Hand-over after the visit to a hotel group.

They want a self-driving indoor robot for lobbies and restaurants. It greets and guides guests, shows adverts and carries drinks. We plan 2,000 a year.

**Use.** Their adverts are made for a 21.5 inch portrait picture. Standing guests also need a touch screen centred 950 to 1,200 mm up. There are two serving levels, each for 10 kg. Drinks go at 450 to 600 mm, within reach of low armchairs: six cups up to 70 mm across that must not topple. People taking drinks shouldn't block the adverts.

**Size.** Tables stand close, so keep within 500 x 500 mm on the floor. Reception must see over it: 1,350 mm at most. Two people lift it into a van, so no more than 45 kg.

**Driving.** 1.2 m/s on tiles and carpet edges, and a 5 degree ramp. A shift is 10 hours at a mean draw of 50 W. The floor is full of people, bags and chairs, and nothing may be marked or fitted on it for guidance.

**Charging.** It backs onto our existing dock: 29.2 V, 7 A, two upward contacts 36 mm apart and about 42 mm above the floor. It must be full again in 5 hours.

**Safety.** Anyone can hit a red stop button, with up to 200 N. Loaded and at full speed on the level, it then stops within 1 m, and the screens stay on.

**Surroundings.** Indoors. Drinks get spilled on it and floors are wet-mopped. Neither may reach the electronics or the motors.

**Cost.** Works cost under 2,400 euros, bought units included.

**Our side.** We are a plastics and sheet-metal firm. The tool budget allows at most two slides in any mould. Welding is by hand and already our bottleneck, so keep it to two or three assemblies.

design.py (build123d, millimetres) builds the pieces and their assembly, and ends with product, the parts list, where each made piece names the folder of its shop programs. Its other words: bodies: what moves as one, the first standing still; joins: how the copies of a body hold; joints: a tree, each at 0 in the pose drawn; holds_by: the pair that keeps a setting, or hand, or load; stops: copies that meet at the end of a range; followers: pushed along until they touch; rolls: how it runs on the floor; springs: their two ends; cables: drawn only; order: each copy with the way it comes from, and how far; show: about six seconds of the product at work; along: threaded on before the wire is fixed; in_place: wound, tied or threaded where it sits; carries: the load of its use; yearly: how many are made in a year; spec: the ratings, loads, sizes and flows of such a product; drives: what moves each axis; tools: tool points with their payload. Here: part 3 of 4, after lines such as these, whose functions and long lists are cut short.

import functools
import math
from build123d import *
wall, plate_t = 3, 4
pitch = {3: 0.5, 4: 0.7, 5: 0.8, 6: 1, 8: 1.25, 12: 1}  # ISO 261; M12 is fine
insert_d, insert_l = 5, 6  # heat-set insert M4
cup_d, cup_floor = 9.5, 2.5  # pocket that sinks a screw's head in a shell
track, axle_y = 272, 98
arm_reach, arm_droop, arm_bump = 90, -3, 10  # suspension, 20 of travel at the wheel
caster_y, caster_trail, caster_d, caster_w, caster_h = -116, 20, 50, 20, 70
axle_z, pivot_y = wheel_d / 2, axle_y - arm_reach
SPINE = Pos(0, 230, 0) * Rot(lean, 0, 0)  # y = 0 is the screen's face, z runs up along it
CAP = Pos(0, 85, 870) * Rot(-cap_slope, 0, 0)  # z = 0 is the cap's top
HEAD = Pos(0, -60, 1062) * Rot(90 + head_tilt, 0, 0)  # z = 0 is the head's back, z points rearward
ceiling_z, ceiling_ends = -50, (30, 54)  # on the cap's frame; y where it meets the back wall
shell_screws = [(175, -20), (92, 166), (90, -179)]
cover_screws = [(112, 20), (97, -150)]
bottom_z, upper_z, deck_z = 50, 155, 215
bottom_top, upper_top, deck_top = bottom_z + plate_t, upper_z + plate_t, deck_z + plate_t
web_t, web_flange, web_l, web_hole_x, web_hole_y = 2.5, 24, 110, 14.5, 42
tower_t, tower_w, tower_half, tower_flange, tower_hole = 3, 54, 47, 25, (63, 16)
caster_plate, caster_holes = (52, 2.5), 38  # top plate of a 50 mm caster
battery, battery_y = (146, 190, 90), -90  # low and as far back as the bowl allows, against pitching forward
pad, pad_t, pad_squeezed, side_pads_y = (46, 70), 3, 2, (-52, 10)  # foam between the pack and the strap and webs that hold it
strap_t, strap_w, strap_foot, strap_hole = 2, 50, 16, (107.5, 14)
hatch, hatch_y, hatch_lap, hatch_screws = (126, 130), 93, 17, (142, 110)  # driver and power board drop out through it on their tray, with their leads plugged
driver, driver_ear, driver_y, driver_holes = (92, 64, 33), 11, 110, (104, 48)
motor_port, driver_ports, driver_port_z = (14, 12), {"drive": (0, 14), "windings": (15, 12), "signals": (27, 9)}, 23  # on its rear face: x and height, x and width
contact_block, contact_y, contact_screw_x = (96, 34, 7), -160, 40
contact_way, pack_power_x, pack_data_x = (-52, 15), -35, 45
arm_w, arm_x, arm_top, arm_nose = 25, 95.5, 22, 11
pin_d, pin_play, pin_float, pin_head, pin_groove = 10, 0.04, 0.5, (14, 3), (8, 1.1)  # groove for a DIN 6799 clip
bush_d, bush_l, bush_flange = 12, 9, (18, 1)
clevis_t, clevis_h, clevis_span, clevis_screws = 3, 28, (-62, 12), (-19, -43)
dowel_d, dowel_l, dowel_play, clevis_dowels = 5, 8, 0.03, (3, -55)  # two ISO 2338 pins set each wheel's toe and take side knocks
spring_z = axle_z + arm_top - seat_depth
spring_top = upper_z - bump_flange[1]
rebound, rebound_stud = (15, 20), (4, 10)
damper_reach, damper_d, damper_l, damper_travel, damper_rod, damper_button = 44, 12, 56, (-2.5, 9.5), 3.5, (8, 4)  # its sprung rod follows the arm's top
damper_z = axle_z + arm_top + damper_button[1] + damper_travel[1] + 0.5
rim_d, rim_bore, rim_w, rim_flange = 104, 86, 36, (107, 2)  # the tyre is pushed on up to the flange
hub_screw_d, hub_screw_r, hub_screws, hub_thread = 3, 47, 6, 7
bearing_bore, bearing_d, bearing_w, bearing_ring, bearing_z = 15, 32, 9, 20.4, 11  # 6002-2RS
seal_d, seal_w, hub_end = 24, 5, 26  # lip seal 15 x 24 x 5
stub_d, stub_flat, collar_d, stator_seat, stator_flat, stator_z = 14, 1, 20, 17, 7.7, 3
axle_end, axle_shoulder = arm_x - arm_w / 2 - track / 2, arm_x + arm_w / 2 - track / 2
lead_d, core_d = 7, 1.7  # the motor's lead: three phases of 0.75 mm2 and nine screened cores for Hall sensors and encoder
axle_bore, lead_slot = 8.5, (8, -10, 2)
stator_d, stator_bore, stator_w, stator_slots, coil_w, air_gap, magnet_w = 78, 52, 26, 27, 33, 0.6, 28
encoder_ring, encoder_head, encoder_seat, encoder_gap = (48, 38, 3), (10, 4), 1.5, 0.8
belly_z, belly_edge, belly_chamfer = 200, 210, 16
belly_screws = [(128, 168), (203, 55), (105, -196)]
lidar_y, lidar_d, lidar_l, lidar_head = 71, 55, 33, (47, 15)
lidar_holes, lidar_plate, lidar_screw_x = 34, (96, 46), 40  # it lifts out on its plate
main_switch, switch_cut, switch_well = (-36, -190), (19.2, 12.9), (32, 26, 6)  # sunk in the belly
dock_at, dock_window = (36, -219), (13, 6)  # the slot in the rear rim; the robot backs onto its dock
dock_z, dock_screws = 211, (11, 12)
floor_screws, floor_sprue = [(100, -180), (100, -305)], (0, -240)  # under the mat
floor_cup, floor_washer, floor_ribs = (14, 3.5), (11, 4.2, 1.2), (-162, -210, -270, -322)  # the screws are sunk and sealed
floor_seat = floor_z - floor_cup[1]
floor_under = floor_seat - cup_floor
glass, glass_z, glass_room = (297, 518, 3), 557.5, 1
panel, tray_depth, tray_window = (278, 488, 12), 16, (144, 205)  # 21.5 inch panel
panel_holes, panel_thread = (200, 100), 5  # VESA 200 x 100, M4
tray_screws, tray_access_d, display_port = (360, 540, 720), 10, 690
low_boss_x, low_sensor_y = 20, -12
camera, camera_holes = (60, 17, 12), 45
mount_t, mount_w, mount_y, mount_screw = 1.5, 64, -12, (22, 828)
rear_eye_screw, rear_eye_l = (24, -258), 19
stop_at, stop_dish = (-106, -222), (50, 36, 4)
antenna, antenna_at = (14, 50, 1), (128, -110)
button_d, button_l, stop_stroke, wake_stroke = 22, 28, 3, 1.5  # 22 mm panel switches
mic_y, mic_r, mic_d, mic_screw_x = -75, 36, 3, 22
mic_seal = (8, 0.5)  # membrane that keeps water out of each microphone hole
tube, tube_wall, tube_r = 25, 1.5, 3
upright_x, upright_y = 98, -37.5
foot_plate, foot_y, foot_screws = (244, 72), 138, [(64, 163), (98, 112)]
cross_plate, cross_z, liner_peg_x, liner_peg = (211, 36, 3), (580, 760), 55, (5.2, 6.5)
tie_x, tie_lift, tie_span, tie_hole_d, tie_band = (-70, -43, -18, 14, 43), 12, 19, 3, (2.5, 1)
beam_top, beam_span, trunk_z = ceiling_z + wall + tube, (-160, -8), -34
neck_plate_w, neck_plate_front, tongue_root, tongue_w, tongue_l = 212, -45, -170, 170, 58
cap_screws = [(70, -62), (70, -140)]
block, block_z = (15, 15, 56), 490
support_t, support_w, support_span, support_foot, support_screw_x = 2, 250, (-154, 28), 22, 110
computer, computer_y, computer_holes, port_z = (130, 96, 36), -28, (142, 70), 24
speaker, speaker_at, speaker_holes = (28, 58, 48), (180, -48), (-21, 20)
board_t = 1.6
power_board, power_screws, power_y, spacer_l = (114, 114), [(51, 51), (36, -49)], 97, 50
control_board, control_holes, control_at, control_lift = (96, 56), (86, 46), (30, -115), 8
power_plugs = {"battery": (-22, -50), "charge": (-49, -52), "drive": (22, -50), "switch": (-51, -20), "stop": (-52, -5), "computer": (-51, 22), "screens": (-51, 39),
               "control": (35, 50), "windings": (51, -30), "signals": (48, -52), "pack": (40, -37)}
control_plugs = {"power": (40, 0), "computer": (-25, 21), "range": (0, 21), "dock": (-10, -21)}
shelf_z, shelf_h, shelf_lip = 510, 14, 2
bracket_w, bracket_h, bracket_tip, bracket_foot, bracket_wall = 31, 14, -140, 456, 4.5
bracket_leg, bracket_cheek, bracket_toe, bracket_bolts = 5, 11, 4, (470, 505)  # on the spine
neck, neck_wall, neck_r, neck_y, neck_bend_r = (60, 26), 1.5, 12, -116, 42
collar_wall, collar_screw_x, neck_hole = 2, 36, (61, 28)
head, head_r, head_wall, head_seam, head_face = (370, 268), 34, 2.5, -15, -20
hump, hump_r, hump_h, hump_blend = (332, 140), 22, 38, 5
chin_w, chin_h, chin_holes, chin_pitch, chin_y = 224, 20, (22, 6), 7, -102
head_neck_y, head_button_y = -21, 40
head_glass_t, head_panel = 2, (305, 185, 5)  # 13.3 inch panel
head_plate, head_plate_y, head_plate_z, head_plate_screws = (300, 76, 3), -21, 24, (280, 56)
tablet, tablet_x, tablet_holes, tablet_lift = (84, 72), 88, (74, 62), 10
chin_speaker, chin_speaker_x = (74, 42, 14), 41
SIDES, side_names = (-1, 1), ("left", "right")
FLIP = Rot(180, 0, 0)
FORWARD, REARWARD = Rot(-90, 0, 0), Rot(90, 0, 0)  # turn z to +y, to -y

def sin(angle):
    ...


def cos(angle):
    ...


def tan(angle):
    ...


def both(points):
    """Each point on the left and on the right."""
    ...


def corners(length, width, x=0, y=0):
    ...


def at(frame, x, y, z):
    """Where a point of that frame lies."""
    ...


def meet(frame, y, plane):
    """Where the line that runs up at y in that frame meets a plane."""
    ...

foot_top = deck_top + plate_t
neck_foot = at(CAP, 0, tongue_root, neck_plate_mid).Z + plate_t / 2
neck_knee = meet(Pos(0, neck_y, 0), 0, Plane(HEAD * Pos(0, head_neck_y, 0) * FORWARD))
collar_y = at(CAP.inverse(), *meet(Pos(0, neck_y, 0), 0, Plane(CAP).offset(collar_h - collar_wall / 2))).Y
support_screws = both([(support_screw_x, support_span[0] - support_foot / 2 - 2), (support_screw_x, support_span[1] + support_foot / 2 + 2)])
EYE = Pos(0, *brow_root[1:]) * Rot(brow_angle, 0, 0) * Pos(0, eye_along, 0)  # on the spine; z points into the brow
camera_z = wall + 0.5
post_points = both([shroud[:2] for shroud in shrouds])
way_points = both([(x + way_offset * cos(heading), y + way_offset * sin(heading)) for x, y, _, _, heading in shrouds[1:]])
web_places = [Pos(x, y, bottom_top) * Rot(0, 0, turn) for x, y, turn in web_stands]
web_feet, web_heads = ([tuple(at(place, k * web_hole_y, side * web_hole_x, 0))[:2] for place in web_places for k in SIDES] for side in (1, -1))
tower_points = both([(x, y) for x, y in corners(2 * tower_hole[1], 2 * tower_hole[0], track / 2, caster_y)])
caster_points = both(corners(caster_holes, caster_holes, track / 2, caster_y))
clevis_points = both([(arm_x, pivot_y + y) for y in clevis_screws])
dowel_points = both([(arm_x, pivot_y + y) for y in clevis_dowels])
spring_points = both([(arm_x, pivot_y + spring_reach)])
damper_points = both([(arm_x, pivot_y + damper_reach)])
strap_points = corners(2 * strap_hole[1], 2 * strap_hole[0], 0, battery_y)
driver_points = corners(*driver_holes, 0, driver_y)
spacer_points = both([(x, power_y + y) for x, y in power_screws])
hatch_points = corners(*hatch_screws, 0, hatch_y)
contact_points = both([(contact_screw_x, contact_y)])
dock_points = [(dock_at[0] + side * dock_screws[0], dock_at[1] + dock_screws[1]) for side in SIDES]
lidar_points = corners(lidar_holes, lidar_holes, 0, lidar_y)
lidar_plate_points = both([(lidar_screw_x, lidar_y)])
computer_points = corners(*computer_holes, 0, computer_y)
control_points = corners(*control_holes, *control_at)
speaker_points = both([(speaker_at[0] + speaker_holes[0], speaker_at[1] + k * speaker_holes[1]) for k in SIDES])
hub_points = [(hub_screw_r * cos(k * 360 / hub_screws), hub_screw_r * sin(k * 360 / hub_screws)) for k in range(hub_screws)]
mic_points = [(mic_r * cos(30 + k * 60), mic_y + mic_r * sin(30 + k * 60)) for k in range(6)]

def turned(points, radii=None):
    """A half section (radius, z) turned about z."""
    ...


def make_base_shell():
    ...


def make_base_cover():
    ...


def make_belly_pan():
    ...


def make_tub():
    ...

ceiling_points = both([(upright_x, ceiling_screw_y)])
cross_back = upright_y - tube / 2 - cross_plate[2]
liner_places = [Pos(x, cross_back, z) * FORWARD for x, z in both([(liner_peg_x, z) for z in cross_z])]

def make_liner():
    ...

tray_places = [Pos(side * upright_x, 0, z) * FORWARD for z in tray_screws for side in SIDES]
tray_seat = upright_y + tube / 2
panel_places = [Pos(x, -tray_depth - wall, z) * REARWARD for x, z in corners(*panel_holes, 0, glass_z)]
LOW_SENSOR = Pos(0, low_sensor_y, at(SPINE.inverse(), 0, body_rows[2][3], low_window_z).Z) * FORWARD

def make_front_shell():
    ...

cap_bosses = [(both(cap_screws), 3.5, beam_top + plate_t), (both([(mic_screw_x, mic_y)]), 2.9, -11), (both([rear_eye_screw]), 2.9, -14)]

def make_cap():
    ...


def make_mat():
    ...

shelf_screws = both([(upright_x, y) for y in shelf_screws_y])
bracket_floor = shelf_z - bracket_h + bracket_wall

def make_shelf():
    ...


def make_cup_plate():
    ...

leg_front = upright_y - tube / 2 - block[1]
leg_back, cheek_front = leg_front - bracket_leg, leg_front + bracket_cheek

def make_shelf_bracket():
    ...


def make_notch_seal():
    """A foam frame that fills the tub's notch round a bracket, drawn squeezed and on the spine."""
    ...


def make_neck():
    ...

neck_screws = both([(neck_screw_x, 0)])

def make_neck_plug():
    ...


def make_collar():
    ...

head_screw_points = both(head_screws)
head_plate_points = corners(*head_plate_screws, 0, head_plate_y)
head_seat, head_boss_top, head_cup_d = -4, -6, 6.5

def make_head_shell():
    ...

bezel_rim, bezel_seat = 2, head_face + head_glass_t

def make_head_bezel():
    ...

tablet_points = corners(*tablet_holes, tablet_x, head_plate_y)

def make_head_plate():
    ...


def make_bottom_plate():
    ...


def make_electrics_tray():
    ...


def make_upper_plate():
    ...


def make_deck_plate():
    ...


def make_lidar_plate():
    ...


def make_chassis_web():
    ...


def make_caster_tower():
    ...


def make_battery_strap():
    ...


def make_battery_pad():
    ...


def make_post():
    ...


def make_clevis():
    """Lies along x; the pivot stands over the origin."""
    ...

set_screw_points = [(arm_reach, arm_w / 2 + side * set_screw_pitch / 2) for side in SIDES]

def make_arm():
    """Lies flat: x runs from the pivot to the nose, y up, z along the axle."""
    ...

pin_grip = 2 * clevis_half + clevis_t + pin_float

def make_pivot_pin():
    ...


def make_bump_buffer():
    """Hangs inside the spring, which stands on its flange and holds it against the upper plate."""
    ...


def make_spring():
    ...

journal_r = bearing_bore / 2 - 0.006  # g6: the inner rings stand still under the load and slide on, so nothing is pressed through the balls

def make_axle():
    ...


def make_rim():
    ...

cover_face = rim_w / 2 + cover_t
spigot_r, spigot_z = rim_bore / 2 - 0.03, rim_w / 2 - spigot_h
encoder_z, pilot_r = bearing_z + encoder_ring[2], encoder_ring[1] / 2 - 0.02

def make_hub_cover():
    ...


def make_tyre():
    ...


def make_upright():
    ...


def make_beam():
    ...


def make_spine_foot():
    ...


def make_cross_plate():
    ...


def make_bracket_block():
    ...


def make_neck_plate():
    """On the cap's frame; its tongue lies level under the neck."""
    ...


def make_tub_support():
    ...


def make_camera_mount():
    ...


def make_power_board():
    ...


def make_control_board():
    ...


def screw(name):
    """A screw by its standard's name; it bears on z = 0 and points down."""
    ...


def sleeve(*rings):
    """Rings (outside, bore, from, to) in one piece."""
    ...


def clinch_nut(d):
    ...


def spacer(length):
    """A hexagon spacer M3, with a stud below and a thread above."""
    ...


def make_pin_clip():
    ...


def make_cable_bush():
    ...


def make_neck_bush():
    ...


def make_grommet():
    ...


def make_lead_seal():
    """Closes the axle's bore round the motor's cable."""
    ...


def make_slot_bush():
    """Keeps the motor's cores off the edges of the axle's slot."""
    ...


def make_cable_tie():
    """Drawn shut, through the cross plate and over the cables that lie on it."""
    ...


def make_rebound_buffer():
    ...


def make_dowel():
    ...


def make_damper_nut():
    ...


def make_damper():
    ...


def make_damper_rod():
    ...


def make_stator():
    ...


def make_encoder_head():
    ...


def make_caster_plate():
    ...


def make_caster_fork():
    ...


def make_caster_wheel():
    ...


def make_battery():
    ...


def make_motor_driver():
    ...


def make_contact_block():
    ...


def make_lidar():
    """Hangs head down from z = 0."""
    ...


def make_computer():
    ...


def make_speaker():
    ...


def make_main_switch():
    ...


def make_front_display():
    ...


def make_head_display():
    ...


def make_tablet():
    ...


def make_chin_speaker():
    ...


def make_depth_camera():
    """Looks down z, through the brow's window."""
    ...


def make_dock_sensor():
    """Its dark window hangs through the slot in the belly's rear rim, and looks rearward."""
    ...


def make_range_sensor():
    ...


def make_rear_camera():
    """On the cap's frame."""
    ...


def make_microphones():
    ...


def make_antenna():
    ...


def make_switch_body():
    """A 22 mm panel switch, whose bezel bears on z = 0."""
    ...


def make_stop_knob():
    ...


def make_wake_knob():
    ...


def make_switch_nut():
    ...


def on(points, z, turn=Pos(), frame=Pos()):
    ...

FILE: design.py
wheels = [Plane((side * track / 2, axle_y, axle_z), (0, side, 0), (side, 0, 0)).location for side in SIDES]
pivots = [Plane((side * arm_x, pivot_y, axle_z), (0, side, 0), (side, 0, 0)).location for side in SIDES]
arms = [Plane((side * arm_x - arm_w / 2, pivot_y, axle_z), (0, 1, 0), (1, 0, 0)).location for side in SIDES]
hub_sides = [wheel * turn for wheel in wheels for turn in (FLIP, Pos())]  # inner, outer
casters = on(both([(track / 2, caster_y)]), caster_h)
pin_start = (pin_grip - pin_float) / 2
lidar_top = deck_top + plate_t
power_z, control_z = bottom_z + spacer_l, deck_top + control_lift
plate_front_z = head_plate_z - head_plate[2]
tablet_z = plate_front_z - tablet_lift
STOP, WAKE = CAP * Pos(*stop_at, -stop_dish[2]), HEAD * Pos(0, head_button_y, hump_h)
collars = [CAP * Pos(0, collar_y, 0), HEAD * Pos(0, head_neck_y, hump_h)]
neck_ends = [Pos(0, neck_y, neck_foot), HEAD * Pos(0, head_neck_y, head_plate_z)]
PACK = Pos(0, battery_y, bottom_top + battery[2] / 2)
pads = [PACK * Pos(0, side * battery[1] / 4, battery[2] / 2) for side in SIDES]
pads += [PACK * Pos(0, side * battery[1] / 2, 0) * Rot(-90 * side, 0, 0) for side in SIDES]
pads += [PACK * Pos(side * battery[0] / 2, y, 0) * Rot(0, 0, 90 * side) * REARWARD for side in SIDES for y in side_pads_y]
places = {
    "Base shell": [Pos()], "Base cover": [Pos()], "Belly pan": [Pos()], "Tub": [SPINE], "Mat": [SPINE], "Liner": [SPINE], "Front shell": [SPINE], "Cap": [CAP],
    "Shelf": [Pos()], "Shelf bracket": on(both([(upright_x, 0)]), 0), "Cup plate": [Pos()],
    "Notch seal": on(both([(upright_x, 0)]), 0, frame=SPINE),
    "Neck": [Pos()], "Neck plug": neck_ends, "Collar": collars, "Head shell": [HEAD], "Head bezel": [HEAD], "Head plate": [HEAD * Pos(0, 0, plate_front_z)],
    "Bottom plate": [Pos(0, 0, bottom_z)], "Upper plate": [Pos(0, 0, upper_z)], "Deck plate": [Pos(0, 0, deck_z)], "Chassis web": web_places,
    "Caster tower": casters, "Battery strap": [Pos(0, battery_y, bottom_top)], "Battery pad": pads,
    "Post": on(post_points, upper_top), "Electrics tray": [Pos(0, 0, bottom_z - plate_t)], "Lidar plate": [Pos(0, 0, deck_top)],
    "Clevis": on(both([(arm_x, pivot_y)]), bottom_top, Rot(0, 0, 90)), "Arm": arms, "Pivot pin": [pivot * FLIP * Pos(0, 0, -pin_start) for pivot in pivots],
    "Spring": on(spring_points, spring_z), "Bump buffer": on(spring_points, upper_z),
    "Axle": wheels, "Rim": wheels, "Hub cover": hub_sides, "Tyre": wheels,
    "Upright": on(both([(upright_x, upright_y)]), 0, frame=SPINE), "Beam": on(both([(upright_x, 0)]), beam_top - tube / 2, FORWARD, CAP),
    "Spine foot": [Pos(0, 0, deck_top)], "Cross plate": [SPINE * Pos(0, cross_back, z) * FORWARD for z in cross_z],
    "Bracket block": on(both([(upright_x, leg_front + block[1] / 2)]), block_z, frame=SPINE), "Neck plate": [CAP],
    "Tub support": [Pos()], "Camera mount": [SPINE],
    "Power board": [Pos(0, power_y, power_z)], "Control board": [Pos(*control_at, control_z)],

    "Stator": wheels, "Magnet ring": wheels, "Encoder head": wheels, "Encoder ring": hub_sides[::2], "Shaft seal": hub_sides[::2], "Hub cap": hub_sides[1::2],
    "Bearing inner ring": [side * Pos(0, 0, bearing_z) for side in hub_sides], "Bearing outer ring": [side * Pos(0, 0, bearing_z) for side in hub_sides],
    "Pivot bush": [pivot * turn * Pos(0, 0, arm_w / 2) for pivot in pivots for turn in (FLIP, Pos())],
    "Pin clip": [pivot * FLIP * Pos(0, 0, pin_grip - pin_start + 0.05) * Rot(0, 0, 90) for pivot in pivots],
    "Damper": on(damper_points, damper_z), "Damper rod": on(damper_points, axle_z + arm_top), "Damper nut": on(damper_points, upper_z, FLIP),
    "Clevis dowel": on(dowel_points, bottom_z - 0.5), "Floor washer": on(both(floor_screws), floor_seat, frame=SPINE),
    "Rebound buffer": on(spring_points, bottom_top), "Lead seal": [wheel * Pos(0, 0, axle_end) for wheel in wheels], "Slot bush": wheels,
    "Caster plate": casters, "Caster fork": casters, "Caster wheel": on(both([(track / 2, caster_y - caster_trail)]), caster_d / 2, Rot(0, 90, 0)),
    "Battery": [Pos(0, battery_y, bottom_top)], "Motor driver": [Pos(0, driver_y, bottom_z)], "Contact block": [Pos(0, contact_y, bottom_z)],
    "Lidar": [Pos(0, lidar_y, deck_top)], "Computer": [Pos(0, computer_y, deck_top)], "Main switch": [Pos(*main_switch, belly_z + switch_well[2]) * FLIP],
    "Speaker": [Pos(side * speaker_at[0], speaker_at[1], deck_top) * Rot(0, 0, 90 - 90 * side) for side in SIDES],
    "Front display": [SPINE * Pos(0, -glass[2], glass_z) * FORWARD], "Head display": [HEAD * Pos(0, 0, bezel_seat) * FLIP],
    "Tablet": [HEAD * Pos(tablet_x, head_plate_y, tablet_z) * FLIP], "Chin speaker": on(both([(chin_speaker_x, chin_y)]), chin_h - head_wall, frame=HEAD),
    "Depth camera": [SPINE * EYE], "Dock sensor": [Pos(*dock_at, dock_z)], "Range sensor": [SPINE * LOW_SENSOR],
    "Rear camera": [CAP], "Microphones": [CAP * Pos(0, mic_y, cap_bosses[1][2])],
    "Stop switch": [STOP], "Stop knob": [STOP], "Wake switch": [WAKE], "Wake knob": [WAKE],
    "Antenna": on(both([antenna_at]), -wall, frame=CAP), "Sound membrane": on(mic_points, -wall, frame=CAP),
    "Cable bush": on([contact_way], bottom_top) + on(way_points, upper_top) + on(way_points, deck_top) + on([(0, lidar_y)], lidar_top),
    "Grommet": [SPINE * place for place in liner_places], "Cable tie": [SPINE * Pos(x, cross_back, z + tie_lift) * FORWARD for z in cross_z for x in tie_x],
    "Neck bush": [end * Pos(0, 0, -t) * FLIP for end, t in zip(neck_ends, (plate_t, head_plate[2]))],
    "Switch nut": [STOP * Pos(0, 0, -wall), WAKE * Pos(0, 0, -head_wall)],
    "Long spacer": on(spacer_points, bottom_z), "Control spacer": on(control_points, deck_top), "Tablet spacer": on(tablet_points, plate_front_z, FLIP, HEAD),
    "Web nut": on(web_heads, upper_z - web_t, FLIP), "Tower nut": on(tower_points, upper_z - tower_t, FLIP), "Caster nut": on(caster_points, caster_h + tower_t),
    "Floor nut": on(both(floor_screws), floor_under - support_t, FLIP, SPINE), "Shelf insert": on(shelf_screws, bracket_floor, FLIP),
    "Plate nut": on(web_feet, bottom_z, FLIP), "Clevis nut": on(clevis_points, bottom_z, FLIP), "Foot nut": on(both(foot_screws), deck_z, FLIP),
    "Strap nut": on(strap_points, bottom_top + strap_t), "Beam nut": on(ceiling_points, beam_top - tube + tube_wall, frame=CAP),
    "Tray insert": [SPINE * place * Pos(0, 0, tray_seat) * FLIP for place in tray_places],
}
screws = {
    "Hub screw": (f"ISO10642 M{hub_screw_d}x8", [place for side in hub_sides for place in on(hub_points, cover_face, frame=side)]),
    "Set screw": ("ISO4026 M6x12", [arm * Pos(x, stub_d / 2 - stub_flat + 12, z) * FORWARD for arm in arms for x, z in set_screw_points]),
    "Clevis screw": ("ISO7380 M6x12", on(clevis_points, bottom_top + clevis_t)),
    "Web screw": ("ISO7380 M5x10", on(web_feet, bottom_top + web_t)),
    "Strap screw": ("ISO7380 M4x10", on(strap_points, bottom_z, FLIP)),
    "Electrics screw": ("ISO7380 M4x8", on(hatch_points, bottom_z - plate_t, FLIP)),
    "Driver screw": ("ISO7380 M4x8", on(driver_points, bottom_z + 3)),
    "Contact screw": ("ISO7045 M3x8", on(contact_points, bottom_z - contact_block[2] + 2.5, FLIP)),
    "Power board screw": ("ISO7045 M3x6", on(spacer_points, power_z + board_t)),
    "Caster screw": ("ISO7380 M5x8", on(caster_points, caster_h - caster_plate[1], FLIP)),
    "Tower screw": ("ISO7380 M5x10", on(tower_points, upper_top)),
    "Upper plate screw": ("ISO7380 M5x10", on(web_heads, upper_top)),
    "Post bolt": ("ISO4762 M8x16", on(post_points, upper_z, FLIP)),
    "Deck bolt": ("ISO4762 M8x16", on(post_points, deck_top)),
    "Shell screw": ("ISO7380 M4x8", on(both(shell_screws), bottom_z - cup_floor, FLIP)),
    "Cover screw": ("ISO7380 M4x8", on(both(cover_screws), upper_top + cup_floor)),
    "Belly screw": ("ISO7380 M4x8", on(both(belly_screws), deck_z - cup_floor, FLIP)),
    "Lidar screw": ("ISO7045 M3x8", on(lidar_points, lidar_top)),
    "Lidar plate screw": ("ISO7380 M4x8", on(lidar_plate_points, lidar_top)),
    "Foot screw": ("ISO7380 M6x12", on(both(foot_screws), foot_top)),
    "Computer screw": ("ISO7380 M4x6", on(computer_points, deck_top + 2)),
    "Speaker screw": ("ISO7380 M4x6", on(speaker_points, deck_top + 2)),
    "Control board screw": ("ISO7045 M3x6", on(control_points, control_z + board_t)),
    "Support screw": ("ISO7380 M4x6", on(support_screws, deck_top + support_t)),
    "Floor screw": ("ISO7380 M4x8", on(both(floor_screws), floor_seat + floor_washer[2], frame=SPINE)),
    "Panel screw": ("ISO7380 M4x8", [SPINE * place for place in panel_places]),
    "Dock sensor screw": ("TAPPING 2.9x9.5", on(dock_points, dock_z + board_t)),
    "Camera screw": ("ISO7045 M3x5", on(both([(camera_holes / 2, 0)]), camera_z + camera[2] + mount_t, frame=SPINE * EYE)),
    "Mount screw": ("TAPPING 2.9x9.5", on(both([(mount_screw[0], mount_y - mount_t / 2)]), mount_screw[1], REARWARD, SPINE)),
    "Sensor screw": ("TAPPING 2.9x9.5", on(both([(low_boss_x, 0)]), -board_t, FLIP, SPINE * LOW_SENSOR)),
    "Tray screw": ("ISO7380 M4x8", [SPINE * place * Pos(0, 0, tray_seat - tube_wall) * FLIP for place in tray_places]),
    "Microphone screw": ("TAPPING 2.9x9.5", on(cap_bosses[1][0], cap_bosses[1][2] - board_t, FLIP, CAP)),
    "Rear camera screw": ("TAPPING 2.9x9.5", on(cap_bosses[2][0], cap_bosses[2][2] - 2, FLIP, CAP)),
    "Collar screw": ("TAPPING 2.2x9.5", [place for frame, t in zip(collars, (wall, head_wall)) for place in on(both([(collar_screw_x, 0)]), -t, FLIP, frame)]),
    "Cap screw": ("TAPPING 3.5x13", on(both(cap_screws), beam_top, FLIP, CAP)),
    "Head plate screw": ("TAPPING 3.5x13", on(head_plate_points, plate_front_z, FLIP, HEAD)),
    "Head bolt": ("ISO7380 M6x10", on(neck_screws, -head_plate[2], FLIP, neck_ends[1])),
    "Neck bolt": ("ISO7380 M6x10", on(neck_screws, -plate_t, FLIP, neck_ends[0])),
    "Tablet screw": ("ISO7045 M3x6", on(tablet_points, tablet_z - board_t, FLIP, HEAD)),
    "Head screw": ("TAPPING 2.9x9.5", on(head_screw_points, head_seat, frame=HEAD)),
    "Ceiling screw": ("ISO7380 M4x8", on(ceiling_points, ceiling_z, FLIP, CAP)),
    "Bracket bolt": ("ISO7380 M6x16", [SPINE * Pos(side * upright_x, leg_back, z) * REARWARD for z in bracket_bolts for side in SIDES]),
    "Shelf screw": ("ISO10642 M4x10", on(shelf_screws, shelf_z - bracket_h, FLIP)),
}
places |= {name: spots for name, (_, spots) in screws.items()}


def every(name, shape=None):
    """All copies of a piece, in their places."""
    shape = screw(screws[name][0]) if shape is None else shape
    return [place * shape for place in places[name]]


if __name__ == "__main__":
    assembly = Compound(children=[
        *every("Base shell", make_base_shell()),  # Base shell
        *every("Base cover", make_base_cover()),  # Base cover
        *every("Belly pan", make_belly_pan()),  # Belly pan
        *every("Tub", make_tub()),  # Tub
        *every("Mat", make_mat()),  # Mat
        *every("Liner", make_liner()),  # Liner
        *every("Front shell", make_front_shell()),  # Front shell
        *every("Cap", make_cap()),  # Cap
        *every("Shelf", make_shelf()),  # Shelf
        *every("Shelf bracket", make_shelf_bracket()),  # Shelf bracket
        *every("Cup plate", make_cup_plate()),  # Cup plate
        *every("Notch seal", make_notch_seal()),  # Notch seal

        *every("Neck", make_neck()),  # Neck
        *every("Neck plug", make_neck_plug()),  # Neck plug
        *every("Collar", make_collar()),  # Collar
        *every("Head shell", make_head_shell()),  # Head shell
        *every("Head bezel", make_head_bezel()),  # Head bezel
        *every("Head plate", make_head_plate()),  # Head plate
        *every("Bottom plate", make_bottom_plate()),  # Bottom plate
        *every("Upper plate", make_upper_plate()),  # Upper plate
        *every("Deck plate", make_deck_plate()),  # Deck plate
        *every("Chassis web", make_chassis_web()),  # Chassis web
        *every("Caster tower", make_caster_tower()),  # Caster tower
        *every("Battery strap", make_battery_strap()),  # Battery strap
        *every("Battery pad", make_battery_pad()),  # Battery pad
        *every("Post", make_post()),  # Post
        *every("Electrics tray", make_electrics_tray()),  # Electrics tray
        *every("Lidar plate", make_lidar_plate()),  # Lidar plate
        *every("Clevis", make_clevis()),  # Clevis
        *every("Arm", make_arm()),  # Arm
        *every("Pivot pin", make_pivot_pin()),  # Pivot pin
        *every("Spring", make_spring()),  # Spring
        *every("Bump buffer", make_bump_buffer()),  # Bump buffer
        *every("Axle", make_axle()),  # Axle
        *every("Rim", make_rim()),  # Rim
        *every("Hub cover", make_hub_cover()),  # Hub cover
        *every("Tyre", make_tyre()),  # Tyre
        *every("Upright", make_upright()),  # Upright
        *every("Beam", make_beam()),  # Beam
        *every("Spine foot", make_spine_foot()),  # Spine foot
        *every("Cross plate", make_cross_plate()),  # Cross plate
        *every("Bracket block", make_bracket_block()),  # Bracket block
        *every("Neck plate", make_neck_plate()),  # Neck plate
        *every("Tub support", make_tub_support()),  # Tub support
        *every("Camera mount", make_camera_mount()),  # Camera mount
        *every("Power board", make_power_board()),  # Power board
        *every("Control board", make_control_board()),  # Control board
        *every("Stator", make_stator()),  # Stator
        *every("Magnet ring", sleeve((rim_bore - 0.06, stator_d + 2 * air_gap, -spigot_z, magnet_w - spigot_z))),  # Magnet ring
        *every("Encoder head", make_encoder_head()),  # Encoder head
        *every("Encoder ring", sleeve((*encoder_ring[:2], bearing_z, encoder_z))),  # Encoder ring
        *every("Shaft seal", sleeve((seal_d, seal_d - 3, hub_end - seal_w, hub_end), (seal_d, 2 * journal_r, hub_end - 1.5, hub_end))),  # Shaft seal
        *every("Hub cap", turned([(0, hub_end), (seal_d / 2, hub_end), (seal_d / 2, hub_end - seal_w), (seal_d / 2 - 1.5, hub_end - seal_w), (seal_d / 2 - 1.5, hub_end - 1.5), (0, hub_end - 1.5)])),  # Hub cap
        *every("Bearing inner ring", sleeve((bearing_ring, bearing_bore, 0, bearing_w))),  # Bearing inner ring
        *every("Bearing outer ring", sleeve((bearing_d, bearing_d - 5.4, 0, bearing_w), (bearing_d, bearing_ring + 0.1, 0.3, bearing_w - 0.3))),  # Bearing outer ring
        *every("Pivot bush", sleeve((bush_d, pin_d + 0.02, -bush_l, 0), (bush_flange[0], pin_d + 0.02, 0, bush_flange[1]))),  # Pivot bush
        *every("Pin clip", make_pin_clip()),  # Pin clip
        *every("Rebound buffer", make_rebound_buffer()),  # Rebound buffer
        *every("Damper", make_damper()),  # Damper
        *every("Damper rod", make_damper_rod()),  # Damper rod
        *every("Damper nut", make_damper_nut()),  # Damper nut
        *every("Clevis dowel", make_dowel()),  # Clevis dowel
        *every("Floor washer", sleeve((*floor_washer[:2], 0, floor_washer[2]))),  # Floor washer
        *every("Lead seal", make_lead_seal()),  # Lead seal
        *every("Slot bush", make_slot_bush()),  # Slot bush
        *every("Caster plate", make_caster_plate()),  # Caster plate
        *every("Caster fork", make_caster_fork()),  # Caster fork
        *every("Caster wheel", make_caster_wheel()),  # Caster wheel
        *every("Battery", make_battery()),  # Battery
        *every("Motor driver", make_motor_driver()),  # Motor driver
        *every("Contact block", make_contact_block()),  # Contact block
        *every("Lidar", make_lidar()),  # Lidar
        *every("Computer", make_computer()),  # Computer
        *every("Main switch", make_main_switch()),  # Main switch
        *every("Speaker", make_speaker()),  # Speaker
        *every("Front display", make_front_display()),  # Front display
        *every("Head display", make_head_display()),  # Head display
        *every("Tablet", make_tablet()),  # Tablet
        *every("Chin speaker", make_chin_speaker()),  # Chin speaker
        *every("Depth camera", make_depth_camera()),  # Depth camera
        *every("Dock sensor", make_dock_sensor()),  # Dock sensor
        *every("Range sensor", make_range_sensor()),  # Range sensor
        *every("Rear camera", make_rear_camera()),  # Rear camera
        *every("Microphones", make_microphones()),  # Microphones
        *every("Stop switch", make_switch_body()),  # Stop switch
        *every("Stop knob", make_stop_knob()),  # Stop knob
        *every("Wake switch", make_switch_body()),  # Wake switch
        *every("Wake knob", make_wake_knob()),  # Wake knob
        *every("Antenna", make_antenna()),  # Antenna
        *every("Sound membrane", turned([(0, -mic_seal[1]), (mic_seal[0] / 2, -mic_seal[1]), (mic_seal[0] / 2, 0), (0, 0)])),  # Sound membrane
        *every("Cable bush", make_cable_bush()),  # Cable bush
        *every("Grommet", make_grommet()),  # Grommet
        *every("Cable tie", make_cable_tie()),  # Cable tie
        *every("Neck bush", make_neck_bush()),  # Neck bush
        *every("Switch nut", make_switch_nut()),  # Switch nut
        *every("Long spacer", spacer(spacer_l)),  # Long spacer
        *every("Control spacer", spacer(control_lift)),  # Control spacer
        *every("Tablet spacer", spacer(tablet_lift)),  # Tablet spacer
        *every("Web nut", clinch_nut(5)),  # Web nut
        *every("Tower nut", clinch_nut(5)),  # Tower nut
        *every("Caster nut", clinch_nut(5)),  # Caster nut
        *every("Floor nut", clinch_nut(4)),  # Floor nut
        *every("Shelf insert", sleeve((insert_d, 4, -insert_l, 0))),  # Shelf insert
        *every("Plate nut", clinch_nut(5)),  # Plate nut
        *every("Clevis nut", clinch_nut(6)),  # Clevis nut
        *every("Foot nut", clinch_nut(6)),  # Foot nut
        *every("Strap nut", clinch_nut(4)),  # Strap nut
        *every("Beam nut", clinch_nut(4)),  # Beam nut
        *every("Tray insert", sleeve((insert_d, 4, -insert_l, 0))),  # Tray insert
        *every("Hub screw"),  # Hub screw
        *every("Set screw"),  # Set screw
        *every("Clevis screw"),  # Clevis screw
        *every("Web screw"),  # Web screw
        *every("Strap screw"),  # Strap screw
        *every("Electrics screw"),  # Electrics screw
        *every("Driver screw"),  # Driver screw
        *every("Contact screw"),  # Contact screw
        *every("Power board screw"),  # Power board screw
        *every("Caster screw"),  # Caster screw
        *every("Tower screw"),  # Tower screw
        *every("Upper plate screw"),  # Upper plate screw
        *every("Post bolt"),  # Post bolt
        *every("Deck bolt"),  # Deck bolt
        *every("Shell screw"),  # Shell screw
        *every("Cover screw"),  # Cover screw
        *every("Belly screw"),  # Belly screw
        *every("Lidar screw"),  # Lidar screw
        *every("Lidar plate screw"),  # Lidar plate screw
        *every("Foot screw"),  # Foot screw
        *every("Computer screw"),  # Computer screw
        *every("Speaker screw"),  # Speaker screw
        *every("Control board screw"),  # Control board screw
        *every("Support screw"),  # Support screw
        *every("Floor screw"),  # Floor screw
        *every("Panel screw"),  # Panel screw
        *every("Dock sensor screw"),  # Dock sensor screw
        *every("Camera screw"),  # Camera screw
        *every("Mount screw"),  # Mount screw
        *every("Sensor screw"),  # Sensor screw
        *every("Tray screw"),  # Tray screw
        *every("Microphone screw"),  # Microphone screw
        *every("Rear camera screw"),  # Rear camera screw
        *every("Collar screw"),  # Collar screw
        *every("Cap screw"),  # Cap screw
        *every("Head plate screw"),  # Head plate screw
        *every("Head bolt"),  # Head bolt
        *every("Neck bolt"),  # Neck bolt
        *every("Tablet screw"),  # Tablet screw
        *every("Head screw"),  # Head screw
        *every("Ceiling screw"),  # Ceiling screw
        *every("Bracket bolt"),  # Bracket bolt
        *every("Shelf screw"),  # Shelf screw
    ])


# ================================================================ Cables
def cable(d, finish, *points, body="frame", loop=()):
    """A cable along straight runs between the points of one body, bent to 3.2 diameters at each corner; loop: where it then hangs free to."""
    points = [Vector(p) for p in points]
    ways = [(b - a).normalized() for a, b in zip(points, points[1:])]
    through = [(points[0], ways[0])]
    for corner, before, after in zip(points[1:], ways, ways[1:]):
        back = 3.2 * d * tan(before.get_angle(after) / 2)
        through += [(corner - before * back, before), (corner + after * back, after)]
    through.append((points[-1], ways[-1]))
    return {"d": d, "finish": finish + " rubber", "through": [[body, list(p), list(way)] for p, way in through] + list(loop)}


def from_power(plug, z, dx=0, dy=0):
    """Up from a plug of the power board, to height z."""
    x, y = power_plugs[plug][0] + dx, power_y + power_plugs[plug][1] + dy
    return [(x, y, power_z + board_t), (x, y, z)]


def to_driver(plug, z, dx=0):
    """From a plug of the power board, over its rear edge, to the driver's socket under it."""
    x, low = driver_ports[plug][0] + dx, bottom_z + driver_port_z
    return [*from_power(plug, z, dx), (x, drop_y, z), (x, drop_y, low), (x, driver_face, low)]


def motor_loop(side):
    """The free bight in which a motor's lead follows its arm, and its turn into the driver."""
    r, z = 3.2 * lead_d, bottom_z + motor_port[1]
    points = [(motor_port[0] + r, drop_y, (-side, 0, 0)), (motor_port[0], drop_y + r, (0, 1, 0)), (motor_port[0], driver_face, (0, 1, 0))]
    return [["frame", [side * x, y, z], list(way)] for x, y, way in points]


def to_control(plug, z):
    x, y = control_at[0] + control_plugs[plug][0], control_at[1] + control_plugs[plug][1]
    return [(x, y, z), (x, y, control_z + board_t)]


def up_the_post(side, lane, z0, z1, twin=0):
    """Behind the wheel to a rear post, and up through its shroud, in one of four lanes; twin: which wire of a pair."""
    (x, y), bearing = way_points[side > 0], 90 * lane + 45 + 15 * twin
    x, y = x + 4.5 * cos(bearing), y + 4.5 * sin(bearing)
    return [(side * (80 + 3 * lane), 25, z0), (side * (92 + 3 * lane), -5, z0), (x, -45, z0), (x, y, z0), (x, y, z1)]


def up_the_spine(x, z=deck_top + port_z, top=None, under_cap=trunk_z):
    """From the deck up the cross plates, to which it is tied, as far as the cap or the height top on the spine."""
    ends = (Plane.XY.offset(z), Plane(SPINE).offset(top) if top else Plane(CAP).offset(under_cap))
    return [meet(SPINE, trunk_y, end) + Vector(x, 0, 0) for end in ends]


def through_the_neck(x, y):
    """From under the neck's foot to the tablet's port at y."""
    shift = Vector(x, 0, 0)
    return [at(CAP, x, tongue_root + 20, trunk_z), meet(Pos(0, neck_y, 0), 0, Plane(CAP).offset(trunk_z)) + shift, neck_knee + shift,
            at(HEAD, x, head_neck_y, tablet_z - 7 + x), at(HEAD, tablet_x - tablet[0] / 2, head_neck_y + y, tablet_z - 7)]


def from_computer(x):
    return [(x, computer_y + computer[1] / 2 - 2, deck_top + port_z)]


def in_head(*points):
    return [at(HEAD, *point) for point in points]


deck_way, tablet_port, trunk_y = deck_top + port_z, tablet_z - board_t - 3.5, upright_y - tube / 2 + 2.5
computer_side, driver_face = computer[0] / 2 - 2, driver_y - driver[1] / 2 + 2
pack_face, pack_port_z = battery_y + battery[1] / 2 - 2, bottom_top + battery[2] - 9
drop_y = hatch_y - hatch[1] / 2 + 6  # the tray's own leads go down here, behind the board and inside the hatch
poles = (("black", -1), ("red", 1))
# Rails, all from the 25.6 V 20 Ah pack with its own protection, thermistor and 30 A fuse:
#   drive 25.6 V 20 A: fuse F1 and the DC relays K1 and K2 in series, 2 x 4 mm2 to the two-channel motor driver (2 x 10 A peak), precharged through 22 ohm across K2
#   logic 25.6 V 5 A: fuse F2 and the main switch; it feeds the converters, the driver's logic and, through the stop button, the relays' coils
#   12 V 5 A, twice: converter U1 to the computer and its sensors (1.7 A, 2.5 with loud speech), converter U2 to the tablet and both screens (2.4 A, 2.8)
#   5 V 1 A: converter U3, to the control board; charge 29.2 V 7 A: contacts under the rear, fuse F3 and a blocking diode
# Each hub motor has one cable (three phases, Hall sensors, encoder) through its axle to the driver, which brakes and holds it; there is no friction brake.
# The stop button's two closed contacts feed one relay each. K1 holds itself, so freeing the knob starts nothing until the control board is reset and sends a new start edge.
# K3 and K4 drop with K2 and close each motor's windings over resistors, with no supply needed: about 3.3 N m a wheel at full speed, at rest within 0.7 m.
# The driver's logic stays alive and reads the stop; below 0.55 m/s it shorts the windings, which ends a loaded stop in 0.6 m and leaves a creep of 0.3 m/s on 5 degrees.
# The control board reads both stop contacts, the volts after each relay (a welded one bars the start) and on the charging contacts, and the pack's charge over CAN.
# It commands the driver over the same CAN, reads the dock and range sensors, and talks to the computer over USB.
# The computer feeds and reads lidar, depth camera, rear camera and microphones over USB, drives the side speakers, and links to the tablet by Ethernet.
# The tablet drives both screens and the chin speakers, and reads the wake button.
# Each lead ends in a keyed plug; a motor's is housed after its lead is threaded. The plugs, and the spare length with which tray, pack and lidar come out, are left off
cables = [
    *[cable(4, colour, *from_power("battery", pack_port_z, dx=-3.6 * k), *[(pack_power_x - 3.6 * k, y, pack_port_z) for y in (18, pack_face)]) for colour, k in poles],
    cable(3, "grey", *from_power("pack", pack_port_z), (pack_data_x, 25, pack_port_z), (pack_data_x, pack_face, pack_port_z)),
    *[cable(2.4, colour, *from_power("charge", 126, dx=2.5 * k), (contact_way[0] + 2.5 * k, contact_way[1], 126), (contact_way[0] + 2.5 * k, contact_way[1], bottom_z - 1.5),
            (contact_way[0] + 2.5 * k, -10, bottom_z - 1.5), (18 * k, -110, bottom_z - 1.5), (18 * k, contact_y + contact_block[1] / 2, bottom_z - 1.5)) for colour, k in poles],
    *[cable(4, colour, *to_driver("drive", 135 + 2.5 * k, dx=3.6 * k)) for colour, k in poles],
    cable(5, "black", *to_driver("windings", 148)), cable(3, "grey", *to_driver("signals", 124)),
    *[cable(lead_d, "black", at(wheel, 0, 0, lead_slot[1] + 1), at(wheel, 0, 0, axle_end - 2), body=name + " arm", loop=motor_loop(side))
      for wheel, side, name in zip(wheels, SIDES, side_names)],
    *[cable(core_d, colour, at(wheel, k * core_d, 0, lead_slot[1] + 1), at(wheel, k * core_d, 0, -4), at(wheel, k * core_d, 16, 0), at(wheel, k * core_d, 18, stator_z), body=name + " arm")
      for wheel, name in zip(wheels, side_names) for k, colour in enumerate(("yellow", "green", "blue"), -1)],
    *[cable(2, "red", *from_power("switch", 126 + k, dy=-2 * k), *up_the_post(-1, 3, 126 + k, deck_way - 4 + k, k), (-145, -185, deck_way - 4 + k),
            *[(main_switch[0] + 3.5 * k, main_switch[1], z) for z in (deck_way - 4 + k, belly_z + switch_well[2] + 15)]) for k in SIDES],
    cable(3.2, "yellow", *from_power("stop", 131), *up_the_post(-1, 2, 131, deck_way + 8), (-142, -100, deck_way + 8), (-142, 75, deck_way + 8),
          (-75, 115, deck_way + 8), *up_the_spine(-75, deck_way + 8), at(CAP, -75, -172, trunk_z), *[at(CAP, stop_at[0], stop_at[1] + y, -28) for y in (26, 8.5)]),
    cable(4, "red", *from_power("computer", 136), *up_the_post(-1, 0, 136, deck_way), (-110, -105, deck_way), (-110, computer_y - 12, deck_way), (-computer_side, computer_y - 12, deck_way)),
    cable(4, "red", *from_power("screens", 142), *up_the_post(-1, 1, 142, deck_way + 14), (-134, -104, deck_way + 14), (-134, 60, deck_way + 14), (-66, 105, deck_way + 14),
          *up_the_spine(-66, deck_way + 14), *through_the_neck(-5.5, -14)),
    cable(5, "grey", *from_power("control", 140), *up_the_post(1, 0, 140, deck_way + 8), *to_control("power", deck_way + 8)),
    cable(3, "grey", (control_at[0] + control_plugs["computer"][0], computer_y - computer[1] / 2 + 2, deck_way), *to_control("computer", deck_way)),
    cable(2.5, "grey", at(SPINE * LOW_SENSOR, 0, 0, -board_t - 4), at(SPINE * LOW_SENSOR, 0, 0, -45), (80, 90, deck_way + 12), (80, -94, deck_way + 12), *to_control("range", deck_way + 12)),
    cable(2.5, "grey", *[(dock_at[0], dock_at[1] + dock_screws[1], z) for z in (dock_z + board_t + 4, deck_way)],
          (control_at[0] + control_plugs["dock"][0], support_span[0] - 12, deck_way), *to_control("dock", deck_way)),
    cable(3.5, "black", *from_computer(0), (0, lidar_y, deck_way), (0, lidar_y, deck_top - 2)),
    cable(4.5, "blue", *from_computer(-40), *up_the_spine(-40), *through_the_neck(0, 0)),
    cable(3.5, "black", *from_computer(40), *up_the_spine(40, top=800), at(SPINE, 55, upright_y, 835), at(SPINE * EYE, 55, 0, camera_z + 8), at(SPINE * EYE, camera[0] / 2, 0, camera_z + 8)),
    cable(3.5, "black", *from_computer(20), *up_the_spine(20), at(CAP, 32, -150, trunk_z), at(CAP, 32, -225, trunk_z - 3), at(CAP, 8, rear_eye_screw[1] + 9, -28)),
    cable(3, "black", *from_computer(-20), *up_the_spine(-20), at(CAP, 0, mic_y, trunk_z), at(CAP, 0, mic_y, cap_bosses[1][2] - board_t - 4)),
    *[cable(1.6, colour, (side * computer_side, computer_y + 12 + k, deck_way), (side * 100, computer_y + 12 + k, deck_way), (side * 135, speaker_at[1] + k, deck_way - 6),
            (side * (speaker_at[0] - speaker[0] / 2), speaker_at[1] + k, deck_way - 6)) for side in SIDES for colour, k in poles],
    *[cable(1.2, "grey", *from_computer(side * 46), *up_the_spine(side * 46, under_cap=trunk_z + 6),
            *[at(CAP, side * x, y, z) for x, y, z in ((46, antenna_at[1], trunk_z + 6), (46, antenna_at[1], -13), (*antenna_at, -13), (*antenna_at, -wall - 3))]) for side in SIDES],
    cable(4.5, "black", at(SPINE, 8, -glass[2] - panel[2] - 7, display_port), at(SPINE, 8, -glass[2] - panel[2] - 7, display_port + 20), at(SPINE, 8, trunk_y, display_port + 60),
          up_the_spine(8)[1], *through_the_neck(5.5, 14)),
    cable(1, "black", *in_head((tablet_x + 10, head_plate_y + tablet[1] / 2, tablet_port), (tablet_x + 10, 35, tablet_port), (tablet_x + 10, 35, bezel_seat + head_panel[2]))),
    *[cable(1.2, colour, *in_head((tablet_x - 15 + k, head_plate_y + tablet[1] / 2, tablet_port), (tablet_x - 15 + k, head_button_y + k, tablet_port),
                                  *[(x, head_button_y + k, hump_h - button_l + 5) for x in (30, 9)])) for colour, k in poles],
    *[cable(1.2, colour, *in_head((x, head_plate_y - tablet[1] / 2, tablet_port), (x, y, tablet_port), (side * chin_speaker_x + k, y, tablet_port),
                                  (side * chin_speaker_x + k, chin_y + chin_speaker[1] / 2, tablet_port)))
      for side in SIDES for colour, k in poles for x, y in [(tablet_x - 10 + 8 * side + k, -69 - 2 * side - k)]],
]


# ================================================================ The product
def copies(*names):
    return [f"{name}-{k + 1}" for name in names for k in range(len(places[name]))]


def of_side(k, *names):
    """The copies of the left (0) or right (1) side."""
    return [copy for name in names for half in [len(places[name]) // 2] for copy in copies(name)[k * half:(k + 1) * half]]


def made(material, finish, *names):
    return {name: {"folder": name.lower().replace(" ", "_"), "material": material, "finish": finish} for name in names}


def bought(what, material, finish, grams, *threads):
    return {"bought": what, "material": material, "finish": finish, "grams": grams} | ({"threads": list(threads)} if threads else {})


def thread(d, points, z0, z1, male=False):
    return [{"male": male, "d": d, "pitch": pitch.get(d, 1), "from": [x, y, z0], "to": [x, y, z1]} for x, y in points]


def put(names, way=None, travel=60):
    """A step of the order: copies, or all copies of a piece; way is a direction, or the frame along whose z they come."""
    names = copies(names) if isinstance(names, str) and names in places else [names] if isinstance(names, str) else names
    way = list(Plane(way).z_dir) if isinstance(way, Location) else way
    return {"put": names} | ({"from": list(way), "travel": travel} if way else {})


def drive_in(name, picked=slice(None)):
    """Screws go in along their own axes."""
    return put(copies(name)[picked], places[name][picked][0], 25)


def group(name, *steps):
    return {"group": name, "steps": list(steps)}


ABOVE, BELOW, MIDDLE = (0, 0, 1), (0, 0, -1), [(0, 0)]
AHEAD, BEHIND = SPINE * FORWARD, SPINE * REARWARD
under_the_mat = {"path": [list(Plane(SPINE).z_dir * 80), list(Plane(SPINE).y_dir * -300)]}


def wheel_module(k):
    """The steps that build one arm with its hub motor. The axle's stub enters the inner bearing before the stator reaches the magnets, and the seals go on last."""
    name, outward, inward = side_names[k], wheels[k], wheels[k] * FLIP
    one = lambda piece: f"{piece}-{k + 1}"
    cover = lambda i: [put(f"Hub cover-{i + 1}"), put([f"Bearing outer ring-{i + 1}", f"Bearing inner ring-{i + 1}"], hub_sides[i] * FLIP, 20)]
    hub_screws_of = lambda i: drive_in("Hub screw", slice(i * hub_screws, (i + 1) * hub_screws))
    return group(
        name + " module",
        put(one("Rim")), put(one("Tyre"), outward),
        group(name + " inner cover", *cover(2 * k), put(one("Encoder ring"), outward, 20)), put(f"@{name} inner cover", inward), hub_screws_of(2 * k), put(one("Magnet ring"), outward),
        group(name + " stator", put(one("Axle")), put(one("Slot bush"), outward * FORWARD, 15), put(one("Stator"), outward), put(one("Encoder head"), inward), put(one("Lead seal"), inward, 20)),
        put(f"@{name} stator", outward, 90),
        group(name + " outer cover", *cover(2 * k + 1)), put(f"@{name} outer cover", outward), hub_screws_of(2 * k + 1), put(one("Hub cap"), outward, 20), put(one("Shaft seal"), inward, 40),
        group(name + " swing arm", put(one("Arm")), put(f"Pivot bush-{2 * k + 1}", inward, 20), put(f"Pivot bush-{2 * k + 2}", outward, 20)), put(f"@{name} swing arm", inward),
        drive_in("Set screw", slice(2 * k, 2 * k + 2)))


damper_name = "oil damper M12x1, 12 mm stroke, with return spring and button"
caster_name = "plate caster 50 x 20 polyurethane, ball-bearing swivel, 40 kg"
motor_name = "frameless outer-rotor motor 24 V 150 W, 27 slots 30 poles, wound for 0.8 N m/A and 1.1 ohm between phases, with Hall sensors"
stop_name, wake_name = "emergency stop switch 22 mm, latching, 2 NC, 30 V 3 A", "push button 22 mm, momentary, 24 V 1 A"
button_thread = thread(button_d, MIDDLE, 0, -14, male=True)
black, white, graphite, zinc = "#1b1b1d plastic", "#f1f1f3 plastic", "#4a4b4f", "zinc steel"
product = {
    "name": "Reception and delivery robot with two screens",
    "yearly": 2000,
    "pieces": {
        **made("ABS", black, "Base shell", "Base cover", "Belly pan", "Front shell", "Cap", "Head shell", "Head bezel"),
        **made("ABS", white, "Tub", "Liner"), **made("ABS", graphite + " plastic", "Collar"), **made("PC-ABS", white, "Cup plate"), **made("PC-ABS", "#f96f10 plastic", "Shelf"),
        **made("silicone", "#a9a9ad rubber", "Mat"), **made("foam", "black foam", "Battery pad", "Notch seal"),
        **made("rubber NR", "black rubber", "Tyre", "Bump buffer"), **made("aluminium A380", "#b4b5b8 paint", "Shelf bracket"), **made("aluminium A380", "#26272a paint", "Hub cover"),
        **made("aluminium 6061-T6", "aluminium", "Arm"), **made("mild steel S235", graphite + " paint", "Neck", "Neck plug"),
        **made("mild steel S235", zinc, "Bottom plate", "Upper plate", "Deck plate", "Electrics tray", "Lidar plate", "Head plate", "Rim"),
        **made("steel DC01", zinc, "Chassis web", "Caster tower", "Battery strap", "Clevis", "Tub support", "Camera mount"),
        **made("mild steel S235", "dark grey paint", "Upright", "Beam", "Spine foot", "Cross plate", "Bracket block", "Neck plate"),
        **made("free-cutting steel 11SMnPb30", zinc, "Post"), **made("stainless steel 303", "stainless steel", "Pivot pin"), **made("steel C45", "blackened steel", "Axle"),
        **made("spring steel", "blackened steel", "Spring"), **made("FR4", "green", "Power board", "Control board"),
        **{name: {"bought": standard} for name, (standard, _) in screws.items()},  # those that go into steel or aluminium come precoated with threadlocker
        **{name: {"bought": screws[name][0], "finish": "blackened steel"} for name in ("Hub screw", "Head screw", "Bracket bolt", "Belly screw")},
        "Ceiling screw": {"bought": screws["Ceiling screw"][0], "finish": "white paint"},  # heads in the liner's colour
        **{name: {"bought": f"CLINCH M{d}"} for d, names in {4: ("Floor nut", "Strap nut", "Beam nut"), 5: ("Web nut", "Plate nut", "Tower nut", "Caster nut"),
                                                             6: ("Clevis nut", "Foot nut")}.items() for name in names},
        **{name: {"bought": f"INSERT M4x{insert_l}"} for name in ("Shelf insert", "Tray insert")}, "Pin clip": {"bought": "DIN6799 8"},
        "Clevis dowel": {"bought": f"ISO2338 {dowel_d}x{dowel_l}"}, "Damper nut": {"bought": f"ISO4035 M{damper_d}x1"},
        "Damper": bought(damper_name, "steel", "blackened steel", 32, *thread(damper_d, MIDDLE, 0, damper_l, male=True)), "Damper rod": bought(damper_name, "steel", "chrome", 3),
        "Floor washer": bought("sealing washer M4 x 11 with a bonded EPDM face", "stainless steel", "stainless steel", 0.6),
        "Bearing inner ring": {"bought": "BEARING 6002"}, "Bearing outer ring": {"bought": "BEARING 6002"},
        "Main switch": {"bought": "SWITCH rocker", "finish": "black plastic"},
        **{name: bought(f"hexagon spacer M3x{length}, male-female", "brass", "brass", round(0.2 * length), *thread(3, MIDDLE, 0, -6, male=True), *thread(3, MIDDLE, length, length - 6))
           for name, length in (("Long spacer", spacer_l), ("Control spacer", control_lift), ("Tablet spacer", tablet_lift))},
        "Stator": bought(motor_name, "steel", "copper", 620), "Magnet ring": bought(motor_name, "steel", "nickel", 190),
        "Encoder head": bought("magnetic encoder read head, 4096 counts, 5 V", "plastic", "green plastic", 3),
        "Encoder ring": bought("magnetic code ring 48 x 38 x 3", "ferrite", "dark grey plastic", 8),
        "Shaft seal": bought("radial lip seal 15 x 24 x 5", "rubber NBR", "black rubber", 3), "Hub cap": bought("sealing end cap 24 x 5", "rubber NBR", "black rubber", 4),
        "Pivot bush": bought("flanged polymer plain bush 10 x 12 x 10", "acetal (POM)", "grey plastic", 1),
        "Rebound buffer": bought("rubber buffer 15 x 20 with a stud M4x10", "rubber NR", "black rubber", 7, *thread(rebound_stud[0], MIDDLE, 0, -rebound_stud[1], male=True)),
        "Lead seal": bought("cable sealing sleeve for an 8.5 mm bore and a 7 mm cable", "rubber NBR", "black rubber", 0.3),
        "Slot bush": bought("oval cable bushing 12 x 8", "silicone", "black rubber", 0.3),
        "Grommet": bought("rubber grommet 4.8 x 8 x 11 for 3 mm sheet", "rubber NBR", "black rubber", 0.4), "Cable tie": bought("cable tie 2.5 x 100", "PA6", "black plastic", 0.2),
        "Caster plate": bought(caster_name, "steel", "black paint", 90), "Caster fork": bought(caster_name, "steel", "black paint", 70),
        "Caster wheel": bought(caster_name, "polyurethane", "black rubber", 45),
        "Battery": bought("LiFePO4 battery pack 25.6 V 20 Ah with protection board, charge gauge on CAN, thermistor and 30 A fuse", "plastic", "#2a8fc4 plastic", 4600),
        "Motor driver": bought("two-channel hub servo driver 24 V, 2 x 15 A, CAN, with logic supply, stop input and braking resistors", "aluminium", "black paint", 330),
        "Contact block": bought("sprung two-pole charging contact block 30 V 10 A", "plastic", "black plastic", 45),
        "Lidar": bought("905 nm 360 degree lidar 5 V 2 W", "plastic", "black plastic", 110, *thread(3, corners(lidar_holes, lidar_holes), 0, -6)),
        "Computer": bought("fanless navigation computer 12 V 15 W with inertial sensor, Wi-Fi, 4G and audio amplifier", "aluminium", "aluminium", 520),
        "Speaker": bought("boxed speaker 4 ohm 5 W", "plastic", "black plastic", 70), "Chin speaker": bought("boxed speaker 4 ohm 3 W", "plastic", "black plastic", 35),
        "Front display": bought("21.5 inch LCD 12 V 18 W with bonded cover glass and driver", "glass", "#08080a paint", 2900,
                                *thread(4, corners(*panel_holes), -panel[2], panel_thread - panel[2])),
        "Head display": bought("13.3 inch touch LCD 4 W with bonded cover glass", "glass", "#08080a paint", 780),
        "Tablet": bought("Android display computer 12 V 6 W", "FR4", "green plastic", 70),
        "Depth camera": bought("depth camera, USB 5 V 2 W", "aluminium", "#08080a paint", 25, *thread(3, both([(camera_holes / 2, 0)]), camera_z + camera[2], camera_z + camera[2] - 5)),
        "Dock sensor": bought("infrared docking sensor 5 V", "plastic", "#08080a plastic", 5), "Range sensor": bought("infrared range sensor 5 V", "plastic", "#08080a plastic", 5),
        "Rear camera": bought("wide-angle camera, USB 5 V 1 W", "plastic", "#08080a plastic", 15),
        "Microphones": bought("six-microphone array, USB 5 V", "FR4", "green plastic", 20),
        "Stop switch": bought(stop_name, "plastic", "black plastic", 22, *button_thread), "Stop knob": bought(stop_name, "plastic", "#e8290f plastic", 4),
        "Wake switch": bought(wake_name, "plastic", black, 18, *button_thread), "Wake knob": bought(wake_name, "plastic", black, 2),
        "Antenna": bought("self-adhesive Wi-Fi and 4G antenna", "FR4", "black plastic", 2),
        "Sound membrane": bought("self-adhesive waterproof acoustic membrane, 8 mm across", "plastic", "black plastic", 0.1),
        "Cable bush": bought("cable bushing for a 17 mm hole", "PA6", "black plastic", 0.4), "Neck bush": bought("slit oval cable bushing 28 x 16", "PA6", "black plastic", 1),
        "Switch nut": bought("panel nut M22x1", "brass", "nickel", 4, *thread(button_d, MIDDLE, 0, -3)),
    },
    "bodies": {"frame": ["Bottom plate-1"], "stop knob": ["Stop knob-1"], "wake knob": ["Wake knob-1"], **{f"{name} {body}": of_side(k, *pieces) for k, name in enumerate(side_names) for body, pieces in {
        "arm": ("Arm", "Pivot bush", "Set screw", "Axle", "Lead seal", "Slot bush", "Stator", "Encoder head", "Bearing inner ring"),
        "wheel": ("Rim", "Tyre", "Magnet ring", "Hub cover", "Hub screw", "Bearing outer ring", "Encoder ring", "Shaft seal", "Hub cap"),
        "damper rod": ("Damper rod",), "caster": ("Caster fork",), "caster wheel": ("Caster wheel",)}.items()}},
    "joins": [
        *[[f"{a}-{k}", f"{b}-{k}", how] for k in (1, 2) for a, b, how in (
            ("Stator", "Axle", "press"), ("Encoder head", "Stator", "glue"), ("Magnet ring", "Rim", "glue"), ("Tyre", "Rim", "glue"), ("Pin clip", "Pivot pin", "snap"),
            ("Lead seal", "Axle", "press"), ("Slot bush", "Axle", "press"), ("Beam", "Upright", "weld"), ("Bracket block", "Upright", "weld"))],  # MIG fillet welds, in a jig that holds the spine to 0.5
        *[[f"{a}-{k}", b, "weld"] for k in (1, 2) for a, b in (("Upright", "Spine foot-1"), ("Upright", "Cross plate-1"), ("Upright", "Cross plate-2"), ("Beam", "Neck plate-1"))],
        *[[plug, "Neck-1", "weld"] for plug in copies("Neck plug")],  # TIG, dressed flush
        *[[f"{a}-{k + 1}", f"{b}-{k // share + 1}", "press"] for k in range(4)
          for a, b, share in (("Pivot bush", "Arm", 2), ("Bearing outer ring", "Hub cover", 1))],
        *[[dowel, "Bottom plate-1", "press"] for dowel in copies("Clevis dowel")],
        # the outer rings go in with retaining compound, and the covers close on the rim with flange sealant
        *[[f"{a}-{k + 1}", f"Hub cover-{2 * k + outer}", how] for k in (0, 1) for a, outer, how in (("Shaft seal", 1, "press"), ("Encoder ring", 1, "glue"), ("Hub cap", 2, "press"))],
        *[[nut, f"Chassis web-{k // 2 + 1}", "press"] for k, nut in enumerate(copies("Web nut"))],
        *[[nut, f"Caster tower-{k % 2 + 1}", "press"] for name in ("Tower nut", "Caster nut") for k, nut in enumerate(copies(name))],
        *[[nut, f"Beam-{k + 1}", "press"] for k, nut in enumerate(copies("Beam nut"))],
        *[[nut, sheet + "-1", "press"] for name, sheet in (("Floor nut", "Tub support"), ("Strap nut", "Battery strap"), ("Plate nut", "Bottom plate"), ("Clevis nut", "Bottom plate"),
                                                           ("Foot nut", "Deck plate")) for nut in copies(name)],  # the sheet flows into each nut's groove
        *[[insert, shell + "-1", "press"] for name, shell in (("Shelf insert", "Shelf"), ("Tray insert", "Front shell")) for insert in copies(name)],  # knurled and melted in
        *[[buffer, "Upper plate-1", "press"] for buffer in copies("Bump buffer")], *[["Liner-1", grommet, "press"] for grommet in copies("Grommet")],
        *[[tie, f"Cross plate-{k // len(tie_x) + 1}", "tie"] for k, tie in enumerate(copies("Cable tie"))],
        *[[box, "Head shell-1", "glue"] for box in copies("Chin speaker")], *[[strip, "Cap-1", "glue"] for strip in copies("Antenna", "Sound membrane")],
        *[[bush, f"{plate} plate-1", "press"] for bush, plate in zip(copies("Cable bush", "Neck bush"), ("Bottom", "Upper", "Upper", "Deck", "Deck", "Lidar", "Neck", "Head"))],  # their barbs are left off
        ["Front display-1", "Front shell-1", "glue"], ["Head display-1", "Head bezel-1", "glue"],  # a bead of MS polymer in the groove under the glass
        *[[each, "Battery-1", "glue"] for each in copies("Battery pad")], *[[seal, "Tub-1", "glue"] for seal in copies("Notch seal")],
        ["Main switch-1", "Belly pan-1", "snap"], ["Mat-1", "Tub-1", "rests"], ["Cup plate-1", "Shelf-1", "rests"],
    ],
    "joints": [joint for side, name in zip(SIDES, side_names) for joint in (
        {"name": f"{name} suspension", "type": "hinge", "on": "frame", "moves": f"{name} arm", "at": [side * arm_x, pivot_y, axle_z], "axis": [1, 0, 0], "range": [arm_droop, arm_bump]},
        {"name": f"{name} damper", "type": "slide", "on": "frame", "moves": f"{name} damper rod", "at": [*damper_points[side > 0], damper_z], "axis": [0, 0, 1], "range": list(damper_travel)},
        {"name": f"{name} wheel", "type": "hinge", "on": f"{name} arm", "moves": f"{name} wheel", "at": [side * track / 2, axle_y, axle_z], "axis": [-1, 0, 0]},
        {"name": f"{name} swivel", "type": "hinge", "on": "frame", "moves": f"{name} caster", "at": [side * track / 2, caster_y, caster_h - 9], "axis": [0, 0, 1]},
        {"name": f"{name} caster wheel", "type": "hinge", "on": f"{name} caster", "moves": f"{name} caster wheel", "at": [side * track / 2, caster_y - caster_trail, caster_d / 2], "axis": [-1, 0, 0]})] + [
        {"name": f"{name.lower()} button", "type": "slide", "on": "frame", "moves": f"{name.lower()} knob", "at": list(place.position), "axis": list(Plane(place).z_dir), "range": [-stroke, 0],
         "holds_by": [f"{name} knob-1", f"{name} switch-1"]} for name, place, stroke in (("Stop", STOP, stop_stroke), ("Wake", WAKE, wake_stroke))],  # the twist that frees the stop is left off
    "stops": [{"joint": f"{name} suspension", "at": end, "between": [f"Arm-{k}", f"{buffer}-{k}"]}
              for k, name in enumerate(side_names, 1) for end, buffer in ((arm_bump, "Bump buffer"), (arm_droop, "Rebound buffer"))],
    "followers": [{"joint": f"{name} damper", "between": [f"Damper rod-{k}", f"Arm-{k}"], "toward": -1} for k, name in enumerate(side_names, 1)],
    "springs": [{"copy": f"Spring-{k}", "from": [f"{name} arm", [*point, spring_z]], "to": ["frame", [*point, spring_top]]} for k, (name, point) in enumerate(zip(side_names, spring_points), 1)],
